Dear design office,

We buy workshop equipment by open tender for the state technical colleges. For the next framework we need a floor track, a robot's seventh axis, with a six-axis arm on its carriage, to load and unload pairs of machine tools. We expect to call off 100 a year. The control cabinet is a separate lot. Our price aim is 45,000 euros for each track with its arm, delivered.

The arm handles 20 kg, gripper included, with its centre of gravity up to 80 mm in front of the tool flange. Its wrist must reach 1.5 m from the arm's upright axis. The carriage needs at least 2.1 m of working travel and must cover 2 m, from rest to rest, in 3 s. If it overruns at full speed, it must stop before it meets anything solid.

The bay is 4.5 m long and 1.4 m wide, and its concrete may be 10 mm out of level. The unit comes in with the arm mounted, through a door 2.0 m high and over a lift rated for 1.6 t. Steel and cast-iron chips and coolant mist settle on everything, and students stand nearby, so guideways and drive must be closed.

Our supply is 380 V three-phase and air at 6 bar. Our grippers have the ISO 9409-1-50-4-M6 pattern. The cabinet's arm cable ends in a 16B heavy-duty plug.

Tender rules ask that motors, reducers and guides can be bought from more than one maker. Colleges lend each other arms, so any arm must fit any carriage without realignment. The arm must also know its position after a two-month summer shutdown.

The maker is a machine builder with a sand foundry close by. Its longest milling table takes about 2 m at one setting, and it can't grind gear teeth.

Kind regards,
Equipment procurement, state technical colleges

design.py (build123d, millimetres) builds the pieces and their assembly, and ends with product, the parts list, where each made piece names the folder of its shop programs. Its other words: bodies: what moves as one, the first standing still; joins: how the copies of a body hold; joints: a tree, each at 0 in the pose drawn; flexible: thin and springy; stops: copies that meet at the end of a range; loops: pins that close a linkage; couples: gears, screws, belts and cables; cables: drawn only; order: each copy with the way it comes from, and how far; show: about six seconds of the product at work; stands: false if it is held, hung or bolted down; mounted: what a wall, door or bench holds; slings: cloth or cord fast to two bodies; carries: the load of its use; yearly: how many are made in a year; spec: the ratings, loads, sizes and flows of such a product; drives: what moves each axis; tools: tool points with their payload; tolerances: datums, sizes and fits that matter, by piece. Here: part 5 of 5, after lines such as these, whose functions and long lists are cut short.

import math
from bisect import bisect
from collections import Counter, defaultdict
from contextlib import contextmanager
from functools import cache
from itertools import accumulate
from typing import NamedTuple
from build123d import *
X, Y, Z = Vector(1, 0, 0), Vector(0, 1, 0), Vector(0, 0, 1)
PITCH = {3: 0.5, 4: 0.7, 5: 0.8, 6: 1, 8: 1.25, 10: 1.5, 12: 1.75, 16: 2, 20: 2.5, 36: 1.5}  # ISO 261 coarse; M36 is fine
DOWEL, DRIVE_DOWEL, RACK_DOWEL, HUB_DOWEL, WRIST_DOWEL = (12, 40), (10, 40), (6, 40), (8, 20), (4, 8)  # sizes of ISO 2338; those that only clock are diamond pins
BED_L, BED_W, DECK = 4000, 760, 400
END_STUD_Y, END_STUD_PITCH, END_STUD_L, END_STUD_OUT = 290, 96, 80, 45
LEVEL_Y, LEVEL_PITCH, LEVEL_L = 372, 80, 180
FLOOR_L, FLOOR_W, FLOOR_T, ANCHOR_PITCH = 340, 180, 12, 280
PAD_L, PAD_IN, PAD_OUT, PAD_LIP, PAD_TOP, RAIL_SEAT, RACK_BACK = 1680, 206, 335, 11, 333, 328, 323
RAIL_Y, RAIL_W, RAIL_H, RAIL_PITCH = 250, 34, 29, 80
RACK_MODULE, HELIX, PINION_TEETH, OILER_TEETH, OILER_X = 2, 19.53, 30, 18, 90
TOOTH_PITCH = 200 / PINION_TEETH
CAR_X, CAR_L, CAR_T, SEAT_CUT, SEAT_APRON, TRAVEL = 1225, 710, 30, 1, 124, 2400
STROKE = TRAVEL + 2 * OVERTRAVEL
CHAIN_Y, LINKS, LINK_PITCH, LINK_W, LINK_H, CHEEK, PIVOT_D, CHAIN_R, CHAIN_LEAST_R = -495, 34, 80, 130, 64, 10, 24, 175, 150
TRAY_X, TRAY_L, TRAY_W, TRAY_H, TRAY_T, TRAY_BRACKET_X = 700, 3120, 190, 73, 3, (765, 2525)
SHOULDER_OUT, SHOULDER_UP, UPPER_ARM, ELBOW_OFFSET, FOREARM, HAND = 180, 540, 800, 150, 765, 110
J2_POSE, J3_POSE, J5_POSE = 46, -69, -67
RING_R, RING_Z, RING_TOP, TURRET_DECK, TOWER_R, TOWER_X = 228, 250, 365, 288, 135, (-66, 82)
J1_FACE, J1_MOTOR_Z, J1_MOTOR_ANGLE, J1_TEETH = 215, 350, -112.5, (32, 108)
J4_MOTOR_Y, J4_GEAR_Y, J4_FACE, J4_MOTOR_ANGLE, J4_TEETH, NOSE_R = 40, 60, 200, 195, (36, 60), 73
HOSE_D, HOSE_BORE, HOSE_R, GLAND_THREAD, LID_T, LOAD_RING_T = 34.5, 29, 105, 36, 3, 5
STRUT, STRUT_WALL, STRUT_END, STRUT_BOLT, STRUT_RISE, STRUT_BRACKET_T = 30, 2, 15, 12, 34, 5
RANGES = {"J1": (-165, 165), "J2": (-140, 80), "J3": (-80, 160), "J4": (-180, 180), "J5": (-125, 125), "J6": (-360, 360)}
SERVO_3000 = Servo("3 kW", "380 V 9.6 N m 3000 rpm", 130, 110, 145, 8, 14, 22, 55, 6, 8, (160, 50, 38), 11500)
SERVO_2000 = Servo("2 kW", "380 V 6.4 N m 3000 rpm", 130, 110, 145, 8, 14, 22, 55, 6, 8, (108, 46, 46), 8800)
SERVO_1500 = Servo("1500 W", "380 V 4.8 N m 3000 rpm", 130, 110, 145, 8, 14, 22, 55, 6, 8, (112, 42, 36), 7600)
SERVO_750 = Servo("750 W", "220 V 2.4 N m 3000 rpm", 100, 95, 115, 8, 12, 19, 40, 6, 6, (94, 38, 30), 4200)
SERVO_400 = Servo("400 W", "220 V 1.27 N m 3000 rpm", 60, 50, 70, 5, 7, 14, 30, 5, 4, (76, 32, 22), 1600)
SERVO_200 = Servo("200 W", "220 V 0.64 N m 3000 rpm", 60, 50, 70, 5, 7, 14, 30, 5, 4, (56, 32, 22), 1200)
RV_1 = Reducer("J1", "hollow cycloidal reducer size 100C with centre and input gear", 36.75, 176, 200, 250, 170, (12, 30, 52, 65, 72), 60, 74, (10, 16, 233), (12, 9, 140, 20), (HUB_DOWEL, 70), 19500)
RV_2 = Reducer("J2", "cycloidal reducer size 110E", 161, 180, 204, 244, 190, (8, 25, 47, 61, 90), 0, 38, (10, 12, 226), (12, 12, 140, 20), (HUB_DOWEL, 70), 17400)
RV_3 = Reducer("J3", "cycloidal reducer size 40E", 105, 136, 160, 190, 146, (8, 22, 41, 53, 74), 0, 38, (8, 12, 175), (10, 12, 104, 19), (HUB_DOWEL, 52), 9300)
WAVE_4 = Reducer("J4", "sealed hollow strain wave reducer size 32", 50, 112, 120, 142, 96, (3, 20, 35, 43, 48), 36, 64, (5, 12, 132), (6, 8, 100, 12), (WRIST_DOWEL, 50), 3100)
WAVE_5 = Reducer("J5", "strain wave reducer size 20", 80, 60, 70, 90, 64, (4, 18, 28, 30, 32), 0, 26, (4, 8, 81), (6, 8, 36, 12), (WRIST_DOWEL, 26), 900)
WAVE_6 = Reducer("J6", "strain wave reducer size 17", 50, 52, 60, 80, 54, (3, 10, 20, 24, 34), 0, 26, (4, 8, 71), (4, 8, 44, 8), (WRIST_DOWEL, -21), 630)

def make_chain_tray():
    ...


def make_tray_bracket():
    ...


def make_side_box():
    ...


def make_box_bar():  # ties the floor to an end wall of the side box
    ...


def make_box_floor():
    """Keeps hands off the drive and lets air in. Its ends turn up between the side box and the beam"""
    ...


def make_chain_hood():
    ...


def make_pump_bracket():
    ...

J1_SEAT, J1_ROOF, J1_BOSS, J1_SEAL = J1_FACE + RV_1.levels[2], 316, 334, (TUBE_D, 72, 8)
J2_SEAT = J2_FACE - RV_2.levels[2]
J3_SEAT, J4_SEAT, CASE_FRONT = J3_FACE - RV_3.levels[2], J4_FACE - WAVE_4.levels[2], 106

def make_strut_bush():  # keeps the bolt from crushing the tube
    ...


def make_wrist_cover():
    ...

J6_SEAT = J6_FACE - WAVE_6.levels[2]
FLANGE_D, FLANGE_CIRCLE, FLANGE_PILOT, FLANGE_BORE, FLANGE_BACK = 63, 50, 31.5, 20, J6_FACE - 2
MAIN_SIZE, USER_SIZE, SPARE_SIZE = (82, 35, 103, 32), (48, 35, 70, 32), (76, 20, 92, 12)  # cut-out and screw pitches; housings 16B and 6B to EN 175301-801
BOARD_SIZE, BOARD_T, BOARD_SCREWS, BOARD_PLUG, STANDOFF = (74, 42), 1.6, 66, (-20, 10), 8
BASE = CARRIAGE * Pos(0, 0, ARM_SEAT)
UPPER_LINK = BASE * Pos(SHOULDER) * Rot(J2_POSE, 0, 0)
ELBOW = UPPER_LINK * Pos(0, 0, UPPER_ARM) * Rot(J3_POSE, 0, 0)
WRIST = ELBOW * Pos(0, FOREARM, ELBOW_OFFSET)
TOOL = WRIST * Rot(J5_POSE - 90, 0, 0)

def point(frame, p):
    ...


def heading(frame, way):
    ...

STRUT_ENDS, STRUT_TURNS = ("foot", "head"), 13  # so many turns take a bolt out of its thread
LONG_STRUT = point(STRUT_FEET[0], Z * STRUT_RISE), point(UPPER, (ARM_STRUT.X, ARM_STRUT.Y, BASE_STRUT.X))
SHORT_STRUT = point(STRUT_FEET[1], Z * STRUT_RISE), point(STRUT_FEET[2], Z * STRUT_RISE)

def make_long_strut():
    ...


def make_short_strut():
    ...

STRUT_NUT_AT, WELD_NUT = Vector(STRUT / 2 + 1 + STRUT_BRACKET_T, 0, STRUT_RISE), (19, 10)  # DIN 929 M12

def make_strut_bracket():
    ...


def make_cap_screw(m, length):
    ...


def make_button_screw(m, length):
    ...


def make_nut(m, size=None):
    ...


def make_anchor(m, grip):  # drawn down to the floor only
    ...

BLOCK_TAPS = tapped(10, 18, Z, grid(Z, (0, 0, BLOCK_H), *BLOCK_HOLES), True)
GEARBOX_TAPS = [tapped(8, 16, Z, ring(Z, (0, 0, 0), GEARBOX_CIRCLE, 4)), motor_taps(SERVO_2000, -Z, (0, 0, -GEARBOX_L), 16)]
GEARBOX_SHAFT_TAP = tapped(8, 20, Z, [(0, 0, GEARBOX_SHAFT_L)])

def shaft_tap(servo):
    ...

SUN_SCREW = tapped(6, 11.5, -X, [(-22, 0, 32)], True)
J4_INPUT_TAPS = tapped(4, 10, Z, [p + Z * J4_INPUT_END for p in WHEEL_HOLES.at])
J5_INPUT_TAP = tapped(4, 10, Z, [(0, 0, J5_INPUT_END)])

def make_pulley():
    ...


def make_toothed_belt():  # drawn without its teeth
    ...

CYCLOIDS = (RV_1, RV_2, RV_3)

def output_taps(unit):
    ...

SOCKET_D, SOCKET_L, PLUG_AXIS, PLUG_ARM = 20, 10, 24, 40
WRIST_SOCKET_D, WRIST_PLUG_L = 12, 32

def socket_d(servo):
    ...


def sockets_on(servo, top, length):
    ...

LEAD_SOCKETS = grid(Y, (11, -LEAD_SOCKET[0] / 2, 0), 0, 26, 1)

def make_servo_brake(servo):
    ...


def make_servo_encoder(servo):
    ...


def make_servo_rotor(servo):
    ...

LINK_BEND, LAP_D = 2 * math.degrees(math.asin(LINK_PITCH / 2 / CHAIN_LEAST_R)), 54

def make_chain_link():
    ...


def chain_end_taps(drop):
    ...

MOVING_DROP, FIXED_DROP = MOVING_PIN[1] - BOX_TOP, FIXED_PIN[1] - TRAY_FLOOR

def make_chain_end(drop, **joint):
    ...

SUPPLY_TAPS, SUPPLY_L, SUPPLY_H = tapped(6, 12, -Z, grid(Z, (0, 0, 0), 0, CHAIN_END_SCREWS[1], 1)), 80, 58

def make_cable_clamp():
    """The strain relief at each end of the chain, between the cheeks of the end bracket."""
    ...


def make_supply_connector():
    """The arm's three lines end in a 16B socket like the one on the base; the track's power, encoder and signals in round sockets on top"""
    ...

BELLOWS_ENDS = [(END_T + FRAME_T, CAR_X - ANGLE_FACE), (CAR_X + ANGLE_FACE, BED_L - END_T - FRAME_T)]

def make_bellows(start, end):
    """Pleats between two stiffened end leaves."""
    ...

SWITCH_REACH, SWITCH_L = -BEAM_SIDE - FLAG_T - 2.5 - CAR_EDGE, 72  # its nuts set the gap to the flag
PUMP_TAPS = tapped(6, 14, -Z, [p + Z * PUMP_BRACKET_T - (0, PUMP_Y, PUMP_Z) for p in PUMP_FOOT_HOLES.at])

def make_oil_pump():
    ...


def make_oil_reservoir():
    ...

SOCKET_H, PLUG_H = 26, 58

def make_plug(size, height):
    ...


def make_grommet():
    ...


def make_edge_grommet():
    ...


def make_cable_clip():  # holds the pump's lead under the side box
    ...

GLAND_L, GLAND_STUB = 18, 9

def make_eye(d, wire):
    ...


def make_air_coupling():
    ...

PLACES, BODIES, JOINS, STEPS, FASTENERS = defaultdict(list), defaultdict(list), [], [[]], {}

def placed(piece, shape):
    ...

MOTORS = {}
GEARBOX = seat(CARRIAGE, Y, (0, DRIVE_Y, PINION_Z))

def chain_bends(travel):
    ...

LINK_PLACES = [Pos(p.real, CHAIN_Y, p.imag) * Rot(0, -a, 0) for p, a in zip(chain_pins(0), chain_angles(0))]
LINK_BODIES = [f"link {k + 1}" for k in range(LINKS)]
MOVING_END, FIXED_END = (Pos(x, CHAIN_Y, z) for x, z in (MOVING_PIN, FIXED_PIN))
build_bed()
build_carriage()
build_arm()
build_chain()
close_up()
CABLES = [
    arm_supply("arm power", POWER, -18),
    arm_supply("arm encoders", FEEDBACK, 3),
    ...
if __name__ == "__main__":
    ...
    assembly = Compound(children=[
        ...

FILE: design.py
        PLACES["Servo 400 W brake"][0] * make_servo_brake(SERVO_400),  # Servo 400 W brake-1
        PLACES["Servo 400 W encoder"][0] * make_servo_encoder(SERVO_400),  # Servo 400 W encoder-1
        PLACES["Servo 400 W rotor"][0] * make_servo_rotor(SERVO_400),  # Servo 400 W rotor-1
        *placed("Pulley", make_pulley()),  # Pulley
        PLACES["Toothed belt"][0] * make_toothed_belt(),  # Toothed belt-1
        *placed("Wrist cover", make_wrist_cover()),  # Wrist cover
        PLACES["Guide ring"][0] * make_eye(80, 19),  # Guide ring-1
        PLACES["Air coupling"][0] * make_air_coupling(),  # Air coupling-1
        PLACES["Box floor"][0] * make_box_floor(),  # Box floor-1
        PLACES["Side box"][0] * make_side_box(),  # Side box-1
        *placed("Box bar", make_box_bar()),  # Box bar
        PLACES["Pump bracket"][0] * make_pump_bracket(),  # Pump bracket-1
        PLACES["Oil pump"][0] * make_oil_pump(),  # Oil pump-1
        PLACES["Oil reservoir"][0] * make_oil_reservoir(),  # Oil reservoir-1
        *placed("Cable clip", make_cable_clip()),  # Cable clip
        PLACES["Edge grommet"][0] * make_edge_grommet(),  # Edge grommet-1
        PLACES["Chain moving end"][0] * make_chain_end(MOVING_DROP, inner=0, side=-1),  # Chain moving end-1
        *placed("Cable clamp", make_cable_clamp()),  # Cable clamp
        PLACES["Chain hood"][0] * make_chain_hood(),  # Chain hood-1
        PLACES["Grommet"][0] * make_grommet(),  # Grommet-1
        PLACES["Chain tray"][0] * make_chain_tray(),  # Chain tray-1
        *placed("Tray bracket", make_tray_bracket()),  # Tray bracket
        PLACES["Supply connector"][0] * make_supply_connector(),  # Supply connector-1
        PLACES["Chain fixed end"][0] * make_chain_end(FIXED_DROP, outer=0),  # Chain fixed end-1
        *placed("Tray anchor", make_anchor(12, TRAY_T)),  # Tray anchor
        *placed("Chain link", make_chain_link()),  # Chain link
        PLACES["Arm plug"][0] * make_plug(MAIN_SIZE, PLUG_H),  # Arm plug-1
        PLACES["User socket cap"][0] * make_plug(USER_SIZE, 20),  # User socket cap-1
        PLACES["Near bellows"][0] * make_bellows(*BELLOWS_ENDS[0]),  # Near bellows-1
        PLACES["Far bellows"][0] * make_bellows(*BELLOWS_ENDS[1]),  # Far bellows-1
        *placed("Strut bracket", make_strut_bracket()),  # Strut bracket
        PLACES["Long strut"][0] * make_long_strut(),  # Long strut-1
        *placed("Strut bush", make_strut_bush()),  # Strut bush
        *placed("Weld nut", make_nut(STRUT_BOLT, WELD_NUT)),  # Weld nut
        PLACES["Short strut"][0] * make_short_strut(),  # Short strut-1
        *placed("Button screw M4x10", make_button_screw(4, 10)),  # Button screw M4x10
        *placed("Button screw M5x12", make_button_screw(5, 12)),  # Button screw M5x12
        *placed("Button screw M6x10", make_button_screw(6, 10)),  # Button screw M6x10
        *placed("Button screw M6x12", make_button_screw(6, 12)),  # Button screw M6x12
        *placed("Button screw M6x16", make_button_screw(6, 16)),  # Button screw M6x16
        *placed("Cap screw M3x8", make_cap_screw(3, 8)),  # Cap screw M3x8
        *placed("Cap screw M4x12", make_cap_screw(4, 12)),  # Cap screw M4x12
        *placed("Cap screw M4x16", make_cap_screw(4, 16)),  # Cap screw M4x16
        *placed("Cap screw M4x20", make_cap_screw(4, 20)),  # Cap screw M4x20
        *placed("Cap screw M4x25", make_cap_screw(4, 25)),  # Cap screw M4x25
        *placed("Cap screw M5x12", make_cap_screw(5, 12)),  # Cap screw M5x12
        *placed("Cap screw M5x16", make_cap_screw(5, 16)),  # Cap screw M5x16
        *placed("Cap screw M5x20", make_cap_screw(5, 20)),  # Cap screw M5x20
        *placed("Cap screw M5x25", make_cap_screw(5, 25)),  # Cap screw M5x25
        *placed("Cap screw M6x12", make_cap_screw(6, 12)),  # Cap screw M6x12
        *placed("Cap screw M6x16", make_cap_screw(6, 16)),  # Cap screw M6x16
        *placed("Cap screw M6x20", make_cap_screw(6, 20)),  # Cap screw M6x20
        *placed("Cap screw M6x30", make_cap_screw(6, 30)),  # Cap screw M6x30
        *placed("Cap screw M8x25", make_cap_screw(8, 25)),  # Cap screw M8x25
        *placed("Cap screw M8x30", make_cap_screw(8, 30)),  # Cap screw M8x30
        *placed("Cap screw M8x35", make_cap_screw(8, 35)),  # Cap screw M8x35
        PLACES["Cap screw M8x45"][0] * make_cap_screw(8, 45),  # Cap screw M8x45-1
        *placed("Cap screw M10x16", make_cap_screw(10, 16)),  # Cap screw M10x16
        *placed("Cap screw M10x25", make_cap_screw(10, 25)),  # Cap screw M10x25
        *placed("Cap screw M10x35", make_cap_screw(10, 35)),  # Cap screw M10x35
        *placed("Cap screw M10x40", make_cap_screw(10, 40)),  # Cap screw M10x40
        *placed("Cap screw M10x45", make_cap_screw(10, 45)),  # Cap screw M10x45
        *placed("Cap screw M12x40", make_cap_screw(12, 40)),  # Cap screw M12x40
        *placed("Cap screw M12x45", make_cap_screw(12, 45)),  # Cap screw M12x45
        *placed("Cap screw M12x55", make_cap_screw(12, 55)),  # Cap screw M12x55
        *placed("Cap screw M16x50", make_cap_screw(16, 50)),  # Cap screw M16x50
        *placed("Nut M6", make_nut(6)),  # Nut M6
        *placed("Nut M12", make_nut(12)),  # Nut M12
        *placed("Nut M20", make_nut(20)),  # Nut M20
    ])

STEEL, SHEET, IRON, CAST_ALLOY, BAR_ALLOY = "mild steel S235", "steel DC01", "ductile iron", "aluminium A356", "aluminium 6061-T6"  # the foundry treats A356 to T6
YELLOW, BLACK, GREY, ZINC, OXIDE = "#f2b620 paint", "#1d1d1f paint", "#38393b paint", "zinc steel", "blackened steel"


def made(material, finish, *pieces):
    return {piece: {"folder": piece.lower().replace(" ", "_"), "material": material, "finish": finish} for piece in pieces}


def bought(name, material, finish, grams, *threads):
    listed = [t for thread in threads for t in ([thread] if isinstance(thread, dict) else female(thread))]
    return {"bought": name, "material": material, "finish": finish, "grams": round(grams, 1), **({"threads": listed} if listed else {})}


def female(holes):
    return [{"male": False, "d": holes.d, "pitch": PITCH[holes.d], "from": tuple(p), "to": tuple(p - holes.out * holes.depth)} for p in holes.at]


def male(d, start, end, pitch=None):
    return {"male": True, "d": d, "pitch": pitch or PITCH[d], "from": [0, 0, start], "to": [0, 0, end]}


SOCKET_THREAD = {**male(SOCKET_D, 2, SOCKET_L, 1), "male": False}


def socket_thread(d, at, out):
    return {**SOCKET_THREAD, "male": True, "d": d, "from": tuple(at), "to": tuple(at + out * SOCKET_L)}


def servo_pieces(s):
    name = f"AC servo motor {s.name} {s.rating}, frame {s.frame}, with shaft seal, thermal protector, 24 V brake and 17-bit absolute encoder"
    parts = (("stator", "aluminium", "#17181a paint", 0.56), ("brake", "steel", "#17181a paint", 0.17), ("encoder", "aluminium", "#2c2e33 paint", 0.05), ("rotor", "steel", "steel", 0.22))
    threads = {"rotor": [shaft_tap(s)]}
    for part, top, length in (("stator", 0, s.lengths[0]), ("brake", -s.lengths[0], s.lengths[1])):
        threads[part] = [socket_thread(socket_d(s), p, Y) for p in sockets_on(s, top, length)]
    return {f"Servo {s.name} {part}": bought(name, material, finish, s.grams * share, *threads.get(part, [])) for part, material, finish, share in parts}


def reducer_name(unit):
    return f"{unit.kind}, {unit.ratio}:1"


def reducer_pieces(unit, *inputs):
    parts = [("reducer case", OXIDE, 0.42 * unit.grams), ("output bearing", "steel", 0.06 * unit.grams), ("reducer output", "steel", 0.52 * unit.grams, output_taps(unit))]
    parts += [(part, "steel", *rest) for part, *rest in inputs]
    return {f"{unit.axis} {part}": bought(reducer_name(unit), "steel", *rest) for part, *rest in parts}


def hinge(name, on, moves, frame, axis, limits=None, pose=0, **more):
    return {"name": name, "type": "hinge", "on": on, "moves": moves, "at": tuple(frame.position), "axis": tuple(heading(frame, axis)), **({"range": [a - pose for a in limits]} if limits else {}), **more}


def strut_joints(body, ends, pull):
    foot, head = (complex(p.Y, p.Z) for p in ends)
    turn, rest = abs(head - foot) / (head - foot), complex(-abs(head - foot) / 2, STRUT / 2 + 0.2)
    centre = (rest - foot * turn) / (1 - turn)
    bolts = [f"{body} {end} bolt" for end in STRUT_ENDS]
    yield {"name": body, "type": "turn-slide", "on": "frame", "moves": body, "at": [ends[0].X, centre.real, centre.imag], "axis": [-1, 0, 0], "loose": True,
           "range": {"slide": [0, pull], "turn": [0, math.degrees(math.atan2(-turn.imag, turn.real))]}, "after": {**undone(bolts), f"{body}.slide": pull}}
    for bolt, p in zip(bolts, ends):
        yield {"name": bolt, "type": "turn-slide", "on": body, "moves": bolt, "at": tuple(p), "axis": [-1, 0, 0], "comes_out": True,
               "range": {"slide": [0, STRUT_TURNS * PITCH[STRUT_BOLT]], "turn": [0, STRUT_TURNS * 360]}}


def undone(bolts):
    return {f"{bolt}.turn": STRUT_TURNS * 360 for bolt in bolts}


STRUT_JOINTS = [*strut_joints("long strut", LONG_STRUT, 1480), *strut_joints("short strut", SHORT_STRUT, 1450)]
STRUTS, STRUT_BOLTS = [j for j in STRUT_JOINTS if "loose" in j], [j["name"] for j in STRUT_JOINTS if "comes_out" in j]
STRUT_NUTS = ("Weld nut-1", "Upper arm-1", "Weld nut-2", "Weld nut-3")


def couple(follows, drive, ratio, follower, driver, **more):
    return {"follows": follows, "drive": drive, "ratio": ratio, "between": [f"{follower}-1", f"{driver}-1"], **more}


def drive(axis, rated, peak, speed):
    return {"joint": axis, "by": MOTORS[axis]["by"], "rated": rated, "peak": peak, "speed": speed, "brake": True}


def reaching(turn, lean, droop, roll=0, twist=0):
    """The arm's joints for an upper arm that leans forward and a forearm that droops, with the tool plumb."""
    return {"J1": turn, "J2": -lean - J2_POSE, "J3": lean - droop - J3_POSE, "J4": roll, "J5": droop - 90 - J5_POSE, "J6": twist}

def travelling(start, end, first, last):
    count, drawn = round(abs(end - start) / LINK_PITCH * 2), chain_bends(0)
    for k in range(1, count + 1):
        share = k / count
        at = start + (end - start) * share
        arm = {axis: first[axis] + (last[axis] - first[axis]) * share for axis in first}
        links = {body: round(now - then, 4) for body, now, then in zip(LINK_BODIES, chain_bends(at), drawn)}
        yield {"move": {"track": at, **arm, **links}, "seconds": 0.05, "steady": True}


GUIDE, RACK_SET, PLANETARY = "profile rail guide, size 35, with flanged ball blocks", "helical rack and pinion set, module 2, hardened and ground", "planetary reducer, size 115, 10:1"
CHAIN, PUMP = "energy chain 52 x 110, pitch 80, R150, with brass-bushed end brackets and strain-relief clamps", "lubrication pump 24 V 20 W with brass-bushed foot and 0.5 l spring-loaded reservoir, for any position"
OILER = "porous lubricating pinion, module 2, on its drilled axle"
BALL_BEARING, MAIN_CONNECTOR, USER_CONNECTOR = "sealed ball bearing 6910-2RS, 50 x 72 x 12", "keyed modular heavy-duty connector 16B, 500 V 35 A, with signal and air contacts and hood", "heavy-duty socket 6B, 24 V, with cap"
TRACK_RANGE = [(BED_L + way * STROKE) / 2 - CAR_X for way in (-1, 1)]  # from buffer to buffer
PICK, CARRY, OVER, PLACE, READY = reaching(20, 42, 40), reaching(20, 15, 10), reaching(-35, 15, 5, 0, 180), reaching(-35, 45, 35, 0, 180), reaching(0, -20, 10, 70)

product = {
    "name": "Seventh-axis bellows track with six-axis arm",
    "yearly": 100,
    "pieces": {
        **made(STEEL, BLACK, "Beam", "Cross member", "Beam cap", "Foot", "Rail pad", "Near rack pad", "Far rack pad", "Buffer bracket", "End plate", "Bellows frame"),
        **made(STEEL, BLACK, "Long strut", "Short strut", "Strut bush", "Strut bracket", "Pump bracket"),
        **made(STEEL, ZINC, "Floor plate", "Tray bracket", "Switch flag", "Switch bracket", "Motor plate", "End washer", "Pinion guard"),
        **made(STEEL, OXIDE, "Striker", "Box arm", "Box bar", "Reducer plate", "Adjusting block"),
        **made(STEEL, YELLOW, "Carriage plate", "Connector panel", "Shoulder cover", "Elbow cover"),
        **made(STEEL, GREY, "Chain tray", "Blanking plate", "Battery cover"),
        **made(SHEET, GREY, "Side cover", "Bellows support", "Side box", "Box floor", "Chain hood"),
        **made(SHEET, YELLOW, "Bellows angle", "Carriage skirt", "Elbow lid"),
        **made(IRON, YELLOW, "Base", "Turret"),
        **made(CAST_ALLOY, YELLOW, "Upper arm", "Elbow housing", "Elbow box", "Wrist body", "Wrist cover", "Hand housing"),
        **made(BAR_ALLOY, YELLOW, "Forearm", "Hand collar"),
        **made("PA12", YELLOW, "Hand cap"),
        **made("steel C45", OXIDE, "Tool flange", "Cable tube", "Cable sleeve", "Trunnion", "Shoulder load ring", "Elbow load ring"),
        **made("alloy steel 42CrMo4", "steel", "J4 pinion", "J4 wheel"),
        **made("FR4", "green plastic", "Battery board"),
        **{piece: entry for s in (SERVO_3000, SERVO_2000, SERVO_1500, SERVO_750, SERVO_400, SERVO_200) for piece, entry in servo_pieces(s).items()},
        **reducer_pieces(RV_1, ("centre gear", 2800), ("input gear", 400)),
        **reducer_pieces(RV_2, ("input gear", 700)),
        **reducer_pieces(RV_3, ("input gear", 380)),
        **reducer_pieces(WAVE_4, ("wave generator", 900, J4_INPUT_TAPS)),
        **reducer_pieces(WAVE_5, ("wave generator", 120, J5_INPUT_TAP)),
        **reducer_pieces(WAVE_6, ("wave generator", 50)),
        **{f"{u.axis} lip seal": bought(reducer_name(u), "rubber NBR", "black rubber", 50) for u in CYCLOIDS},
        "Tube seal": bought("radial shaft seal 55 x 72 x 8", "rubber NBR", "black rubber", 20),
        "Sleeve seal": bought("radial shaft seal 30 x 40 x 7", "rubber NBR", "black rubber", 7),
        "Wrist bearing outer ring": bought(BALL_BEARING, "steel", "steel", 78),
        "Wrist bearing inner ring": bought(BALL_BEARING, "steel", "steel", 54),
        "Circlip": {**bought("circlip DIN 471 50 x 2", "spring steel", OXIDE, 10), "flexible": True},
        "Pulley": bought("toothed belt pulley HTD 5M, 24 teeth, keyed bore 14", "aluminium", "aluminium", 35),
        "Toothed belt": bought("toothed belt HTD 460-5M-9", "rubber", "black rubber", 16),
        "Rail": bought(GUIDE, "steel", "steel", 20200),
        "Runner block": bought(GUIDE, "steel", "steel", 1560, BLOCK_TAPS),
        "Rack": bought(RACK_SET, "steel", "steel", 4100),
        "Track pinion": bought(RACK_SET, "steel", "steel", 680),
        "Gearbox case": bought(PLANETARY, "steel", "aluminium", 5200, *GEARBOX_TAPS),
        "Gearbox carrier": bought(PLANETARY, "steel", "steel", 2000, GEARBOX_SHAFT_TAP),
        "Gearbox sun": bought(PLANETARY, "steel", "steel", 500, SUN_SCREW),
        "Oiler axle": bought(OILER, "steel", "steel", 80, male(10, 0, -14)),
        "Oiler pinion": bought(OILER, "polyurethane", "#d9cfb8 plastic", 20),
        "Oil pump": bought(PUMP, "ABS", "#f5cf2e plastic", 1100, PUMP_TAPS),
        "Oil reservoir": bought(PUMP, "PP", "#d8c9a8 plastic", 500),
        "Oil distributor": bought("five-way metering oil distributor", "aluminium", "aluminium", 130),
        "Chain link": bought(CHAIN, "PA6-GF30", "#3a3b3e plastic", 190),
        "Chain moving end": bought(CHAIN, "PA6-GF30", "#3a3b3e plastic", 170, chain_end_taps(MOVING_DROP)),
        "Chain fixed end": bought(CHAIN, "PA6-GF30", "#3a3b3e plastic", 170, chain_end_taps(FIXED_DROP)),
        "Cable clamp": bought(CHAIN, "PA6-GF30", "black plastic", 80),
        "Supply connector": bought("connector box with one 16B and three keyed M20 sockets, 500 V 35 A", "aluminium", "black plastic", 900, SUPPLY_TAPS),
        "Near bellows": bought("way bellows 760 wide, 60 folds, coated polyester with PVC stiffeners", "fabric", "#19191b rubber", 6000),
        "Far bellows": bought("way bellows 760 wide, 60 folds, coated polyester with PVC stiffeners, drawn out", "fabric", "#19191b rubber", 6000),
        "End buffer": bought("cellular polyurethane buffer 50 x 75, M10 stud", "TPU", "black rubber", 130, male(10, 0, -16)),
        "Stop bumper": bought("stop pin 32 x 28 of class 10.9, sleeved in polyurethane, M20 stud", "steel", "black rubber", 210, male(20, 0, -32)),
        "Elbow bumper": bought("stop pin 20 x 23 of class 10.9, sleeved in polyurethane, M12 stud", "steel", "black rubber", 55, male(12, 0, -19.2)),
        "Stop pad": bought("polyurethane buffer 30 x 25, 95 Shore A, M8 stud", "TPU", "black rubber", 35, male(8, 0, -12.8)),
        "Wrist bumper": bought("polyurethane buffer 16 x 19, 95 Shore A, M6 stud", "TPU", "black rubber", 9, male(6, 0, -9.6)),
        "Proximity switch": bought("flush inductive proximity switch M12, 24 V PNP, normally closed, 4 mm", "brass", "chrome", 30, male(12, 0, SWITCH_L, 1)),
        "Junction box": bought("sealed junction box with glands and fused terminals, 24 V: 2 A for the pump, 0.5 A for each switch", "aluminium", "grey paint", 450),
        "Arm socket": bought(MAIN_CONNECTOR, "aluminium", "#9da1a6 paint", 260),
        "Arm plug": bought(MAIN_CONNECTOR, "aluminium", "#9da1a6 paint", 340),
        "User socket": bought(USER_CONNECTOR, "aluminium", "#9da1a6 paint", 170),
        "User socket cap": bought(USER_CONNECTOR, "aluminium", "#b4b7bc paint", 60),
        "Angled plug": bought("keyed circular motor plug M20, right-angled, 500 V 25 A", "zinc", "#d5d6d2 paint", 90, SOCKET_THREAD),
        "Straight plug": bought("keyed circular motor plug M20, straight, 500 V 25 A", "zinc", "#d5d6d2 paint", 35, SOCKET_THREAD),
        "Wrist plug": bought("keyed circular motor plug M12, straight, 250 V 8 A", "zinc", "black plastic", 20, {**SOCKET_THREAD, "d": WRIST_SOCKET_D}),
        "Lead socket": bought("block of two keyed M12 sockets, 250 V 8 A", "PA6-GF30", "black plastic", 35, *(socket_thread(WRIST_SOCKET_D, p, -Y) for p in LEAD_SOCKETS)),
        "Grommet": bought("cable grommet 20 x 8", "rubber", "black rubber", 3),
        "Edge grommet": bought("grommet strip for 2 mm sheet", "rubber", "black rubber", 12),
        "Tube grommet": bought("open cable grommet 47 x 43", "rubber", "black rubber", 5),
        "Elbow grommet": bought("open cable grommet 20 x 16", "rubber", "black rubber", 2),
        "Sleeve grommet": bought("open cable grommet 25 x 21", "rubber", "black rubber", 2),
        "Cable clip": bought("self-adhesive cable clip 5", "PA6", "black plastic", 3),
        "Earth lug": bought("earth ring terminal M6, DIN 46234", "copper", ZINC, 2),
        "Hose holder": bought("conduit holder, size 34.5", "PA6", "black plastic", 40),
        "Hose elbow": bought("flanged conduit elbow, size 34.5", "PA6", "black plastic", 50),
        "Hose gland": bought("conduit gland, size 34.5, M36 x 1.5", "PA6", "black plastic", 25, male(GLAND_THREAD, 0, -GLAND_STUB)),
        "Weld nut": bought("weld nut DIN 929 M12", "steel", BLACK, 14, {**male(STRUT_BOLT, 0, WELD_NUT[1]), "male": False}),
        "Lifting eye": bought("eye bolt DIN 580 M10", "steel", ZINC, 110, male(10, 0, -16)),
        "Guide ring": bought("hose guide ring 44, steel M10 stud", "PA6", "black plastic", 70, male(10, 0, -16)),
        "Air coupling": bought("elbow air coupling M10", "aluminium", "black plastic", 70, male(10, 0, -12)),
        "Floor anchor": bought("concrete screw anchor M16 x 130", "steel", "#c9b774 paint", 75, male(16, 0, -FLOOR_T, -4)),
        "Tray anchor": bought("concrete screw anchor M12 x 80", "steel", ZINC, 30, male(12, 0, -TRAY_T, -3)),
        "Levelling stud": {"bought": f"ROD M20x{LEVEL_L}", "finish": ZINC},
        "End stud": {"bought": f"ROD M20x{END_STUD_L}", "finish": OXIDE},
        "Nut M20": {"bought": "ISO4032 M20", "finish": OXIDE},
        "Nut M12": {"bought": "ISO4035 M12x1"},
        "Nut M6": {"bought": "ISO4032 M6"},
        "Set screw": {"bought": "ISO4026 M6x10"},
        **{piece: {"bought": f"ISO2338 {d}x{length}"}
           for piece, (d, length) in (("Dowel", DOWEL), ("Drive dowel", DRIVE_DOWEL), ("Rack dowel", RACK_DOWEL))},
        **{piece: bought(f"diamond locating pin {d} p6 x {length}, hardened and ground", "steel", "steel", grams)
           for piece, (d, length), grams in (("Diamond dowel", DOWEL, 28), ("Hub dowel", HUB_DOWEL, 6), ("Wrist dowel", WRIST_DOWEL, 0.6))},
        "Washer M12": {"bought": "ISO7089 M12"},
        "Standoff": {"bought": f"STANDOFF M3x{STANDOFF}"},
        **FASTENERS,
    },
    "bodies": BODIES,
    "joins": JOINS,
    "joints": [
        {"name": "track", "type": "slide", "on": "frame", "moves": "carriage", "at": [CAR_X, -RAIL_Y, RAIL_SEAT + RAIL_H / 2], "axis": [1, 0, 0], "range": TRACK_RANGE},
        hinge("J1", "carriage", "turret", BASE * Pos(0, 0, RING_Z), Z, RANGES["J1"]),
        hinge("J2", "turret", "upper arm", UPPER_LINK * Pos(J2_SEAT + 10, 0, 0), X, RANGES["J2"], J2_POSE),
        hinge("J3", "upper arm", "elbow", ELBOW * Pos(J3_SEAT + 10, 0, 0), X, RANGES["J3"], J3_POSE),
        hinge("J4", "elbow", "forearm", ELBOW * Pos(0, J4_SEAT + 8, ELBOW_OFFSET), Y, RANGES["J4"]),
        hinge("J5", "forearm", "hand", WRIST, X, RANGES["J5"], J5_POSE),
        hinge("J6", "hand", "flange", TOOL * Pos(0, 0, J6_SEAT + 4), Z, RANGES["J6"]),
        *(hinge(f"{axis} rotor", m["on"], f"{axis} rotor", m["place"], Z) for axis, m in MOTORS.items()),
        hinge("pinion", "carriage", "pinion", GEARBOX, Z),
        hinge("oiler", "carriage", "oiler", PLACES["Oiler pinion"][0], Z),
        hinge("J1 input", "turret", "J1 input", BASE * Pos(0, 0, J1_SEAT + 10), Z),
        hinge("J4 input", "elbow", "J4 input", ELBOW * Pos(0, J4_SEAT - 4, ELBOW_OFFSET), Y),
        hinge("J5 input", "forearm", "J5 input", PLACES["Pulley"][1], Z),
        *(hinge(body, on, body, place, -Y, (-0.1, LINK_BEND), bend, limp=True) for body, on, place, bend in zip(LINK_BODIES, ["carriage", *LINK_BODIES], LINK_PLACES, chain_bends(0))),
        *STRUT_JOINTS,
    ],
    "loops": [{"between": [LINK_BODIES[-1], "frame"], "at": tuple(FIXED_END.position), "axis": [0, 1, 0]}],
    "stops": [{"joint": "track", "at": TRACK_RANGE[0], "between": ["Striker-1", "End buffer-1"]}, {"joint": "track", "at": TRACK_RANGE[1], "between": ["Striker-3", "End buffer-2"]}],
    "couples": [
        couple("pinion", "track", -360 / PINION_TEETH / TOOTH_PITCH, "Track pinion", "Rack", unit=True),
        couple("oiler", "track", -360 / OILER_TEETH / TOOTH_PITCH, "Oiler pinion", "Rack"),
        couple("track rotor", "pinion", 10, "Gearbox sun", "Gearbox carrier", unit=True),
        couple("J1 input", "J1", -RV_1.ratio, "J1 centre gear", "J1 reducer output", unit=True),
        couple("J1 rotor", "J1 input", J1_TEETH[1] / J1_TEETH[0], "J1 input gear", "J1 centre gear"),
        couple("J2 rotor", "J2", RV_2.ratio, "J2 input gear", "J2 reducer output", unit=True),
        couple("J3 rotor", "J3", -RV_3.ratio, "J3 input gear", "J3 reducer output", unit=True),
        couple("J4 input", "J4", -WAVE_4.ratio, "J4 wave generator", "J4 reducer output", unit=True),
        couple("J4 rotor", "J4 input", -J4_TEETH[1] / J4_TEETH[0], "J4 pinion", "J4 wheel"),
        couple("J5 input", "J5", WAVE_5.ratio, "J5 wave generator", "J5 reducer output", unit=True),
        {"follows": "J5 rotor", "drive": "J5 input", "between": ["Pulley-1", "Pulley-2"], "belt": "Toothed belt-1"},
        couple("J6 rotor", "J6", -WAVE_6.ratio, "J6 wave generator", "J6 reducer output", unit=True),
        *({"follows": f"{bolt}.slide", "drive": f"{bolt}.turn", "ratio": PITCH[STRUT_BOLT] / 360, "between": [nut, *BODIES[bolt]]} for bolt, nut in zip(STRUT_BOLTS, STRUT_NUTS)),
    ],
    # Rated: motor torque x ratio x efficiency, or the reducer's rating where that is lower. Top speeds take up to 5000 rpm.
    "drives": [drive("track", 1850, 5000, 1000), drive("J1", 630, 1800, 170), drive("J2", 1070, 2500, 160), drive("J3", 400, 1000, 170),
               drive("J4", 80, 220, 330), drive("J5", 44, 96, 330), drive("J6", 21, 44, 500)],
    "tools": [{"on": "Tool flange-1", "at": tuple(point(TOOL, Z * HAND)), "payload_kg": 20}],
    "slings": [["Near bellows-1", "frame", "carriage"], ["Far bellows-1", "frame", "carriage"]],
    # Supply, from the cabinet (isolator, breakers, PLC, seven servo drives, safety relay; it is left out) through the connector block in the tray:
    #   drive outputs, 380 V: track 6 A (18 peak), by the track power cable; J1 6 A (18), J2 9 A (25), J3 4.5 A (13), by the arm power cable
    #   drive outputs, 220 V: J4 4.5 A (13), J5 2.8 A (8), J6 1.6 A (5), by the arm power cable and the harness
    #   24 V, 10 A: seven brakes of 0.3 to 0.9 A, each from its drive's brake output, fused at 2 A, on two cores of its motor's lead;
    #     the pump (1 A, PLC output) and the home and two overtravel switches (PLC and safety inputs), by the signal cable, fused at 4 A, and the junction box's fuses
    #   5 V, 0.2 A each: the encoders, from their drives by the two encoder cables; 3.6 V from the battery board's fused cell while the supply is off (the track's from its drive)
    #   earth: a core in each power cable to its motor; leads to the bed, to the side box, to the arm's base and to its connector panel
    # Each motor of the arm has two plugged leads. Power and brake: 4 x 1 + 2 x 0.5 mm2 on J1 to J4, 6 x 0.5 mm2 on J5 and J6. Encoder: three screened pairs, 0.5 mm2 for the 5 V and 0.14 mm2 for data and battery.
    # The leads are drawn in from the motors' ends with their contacts crimped on, which then latch into the arm's socket.
    # The stop button is on the cabinet: it takes the torque off all drives and drops the brakes.
    "cables": CABLES,  # the air hose (6 bar) and the oil lines are drawn as cables, without their bores
    "tolerances": {"together": [["Carriage plate", "Reducer plate"]]},  # the drive's dowel holes, once the mesh is set
    "order": STEPS[0],
    "show": [
        {"move": undone(STRUT_BOLTS), "seconds": 0.3},
        {"move": {f"{s['name']}.slide": s["range"]["slide"][1] for s in STRUTS}, "seconds": 0.4},
        {"move": {f"{s['name']}.turn": s["range"]["turn"][1] for s in STRUTS}, "seconds": 0.3},
        {"move": PICK, "seconds": 1.2},
        {"move": CARRY, "seconds": 0.5},
        *travelling(0, 960, CARRY, OVER),
        {"move": PLACE, "seconds": 0.6},
        {"move": OVER, "seconds": 0.5},
        *travelling(960, 0, OVER, READY),
        {"move": dict.fromkeys(READY, 0), "seconds": 0.7},
    ],
    "stands": False,
    "mounted": [f"{piece}-{k + 1}" for piece in ("Floor plate", "Floor anchor", "Tray anchor") for k in range(len(PLACES[piece]))],
    "carries": [{"on": ["Carriage plate-1"], "newtons": 2500}],  # about 500 kg in all, with the arm
    "spec": {"grams": 1250000, "volts": 380, "mates": [["Tool flange-1", f"PCD {FLANGE_CIRCLE}"]]},
}
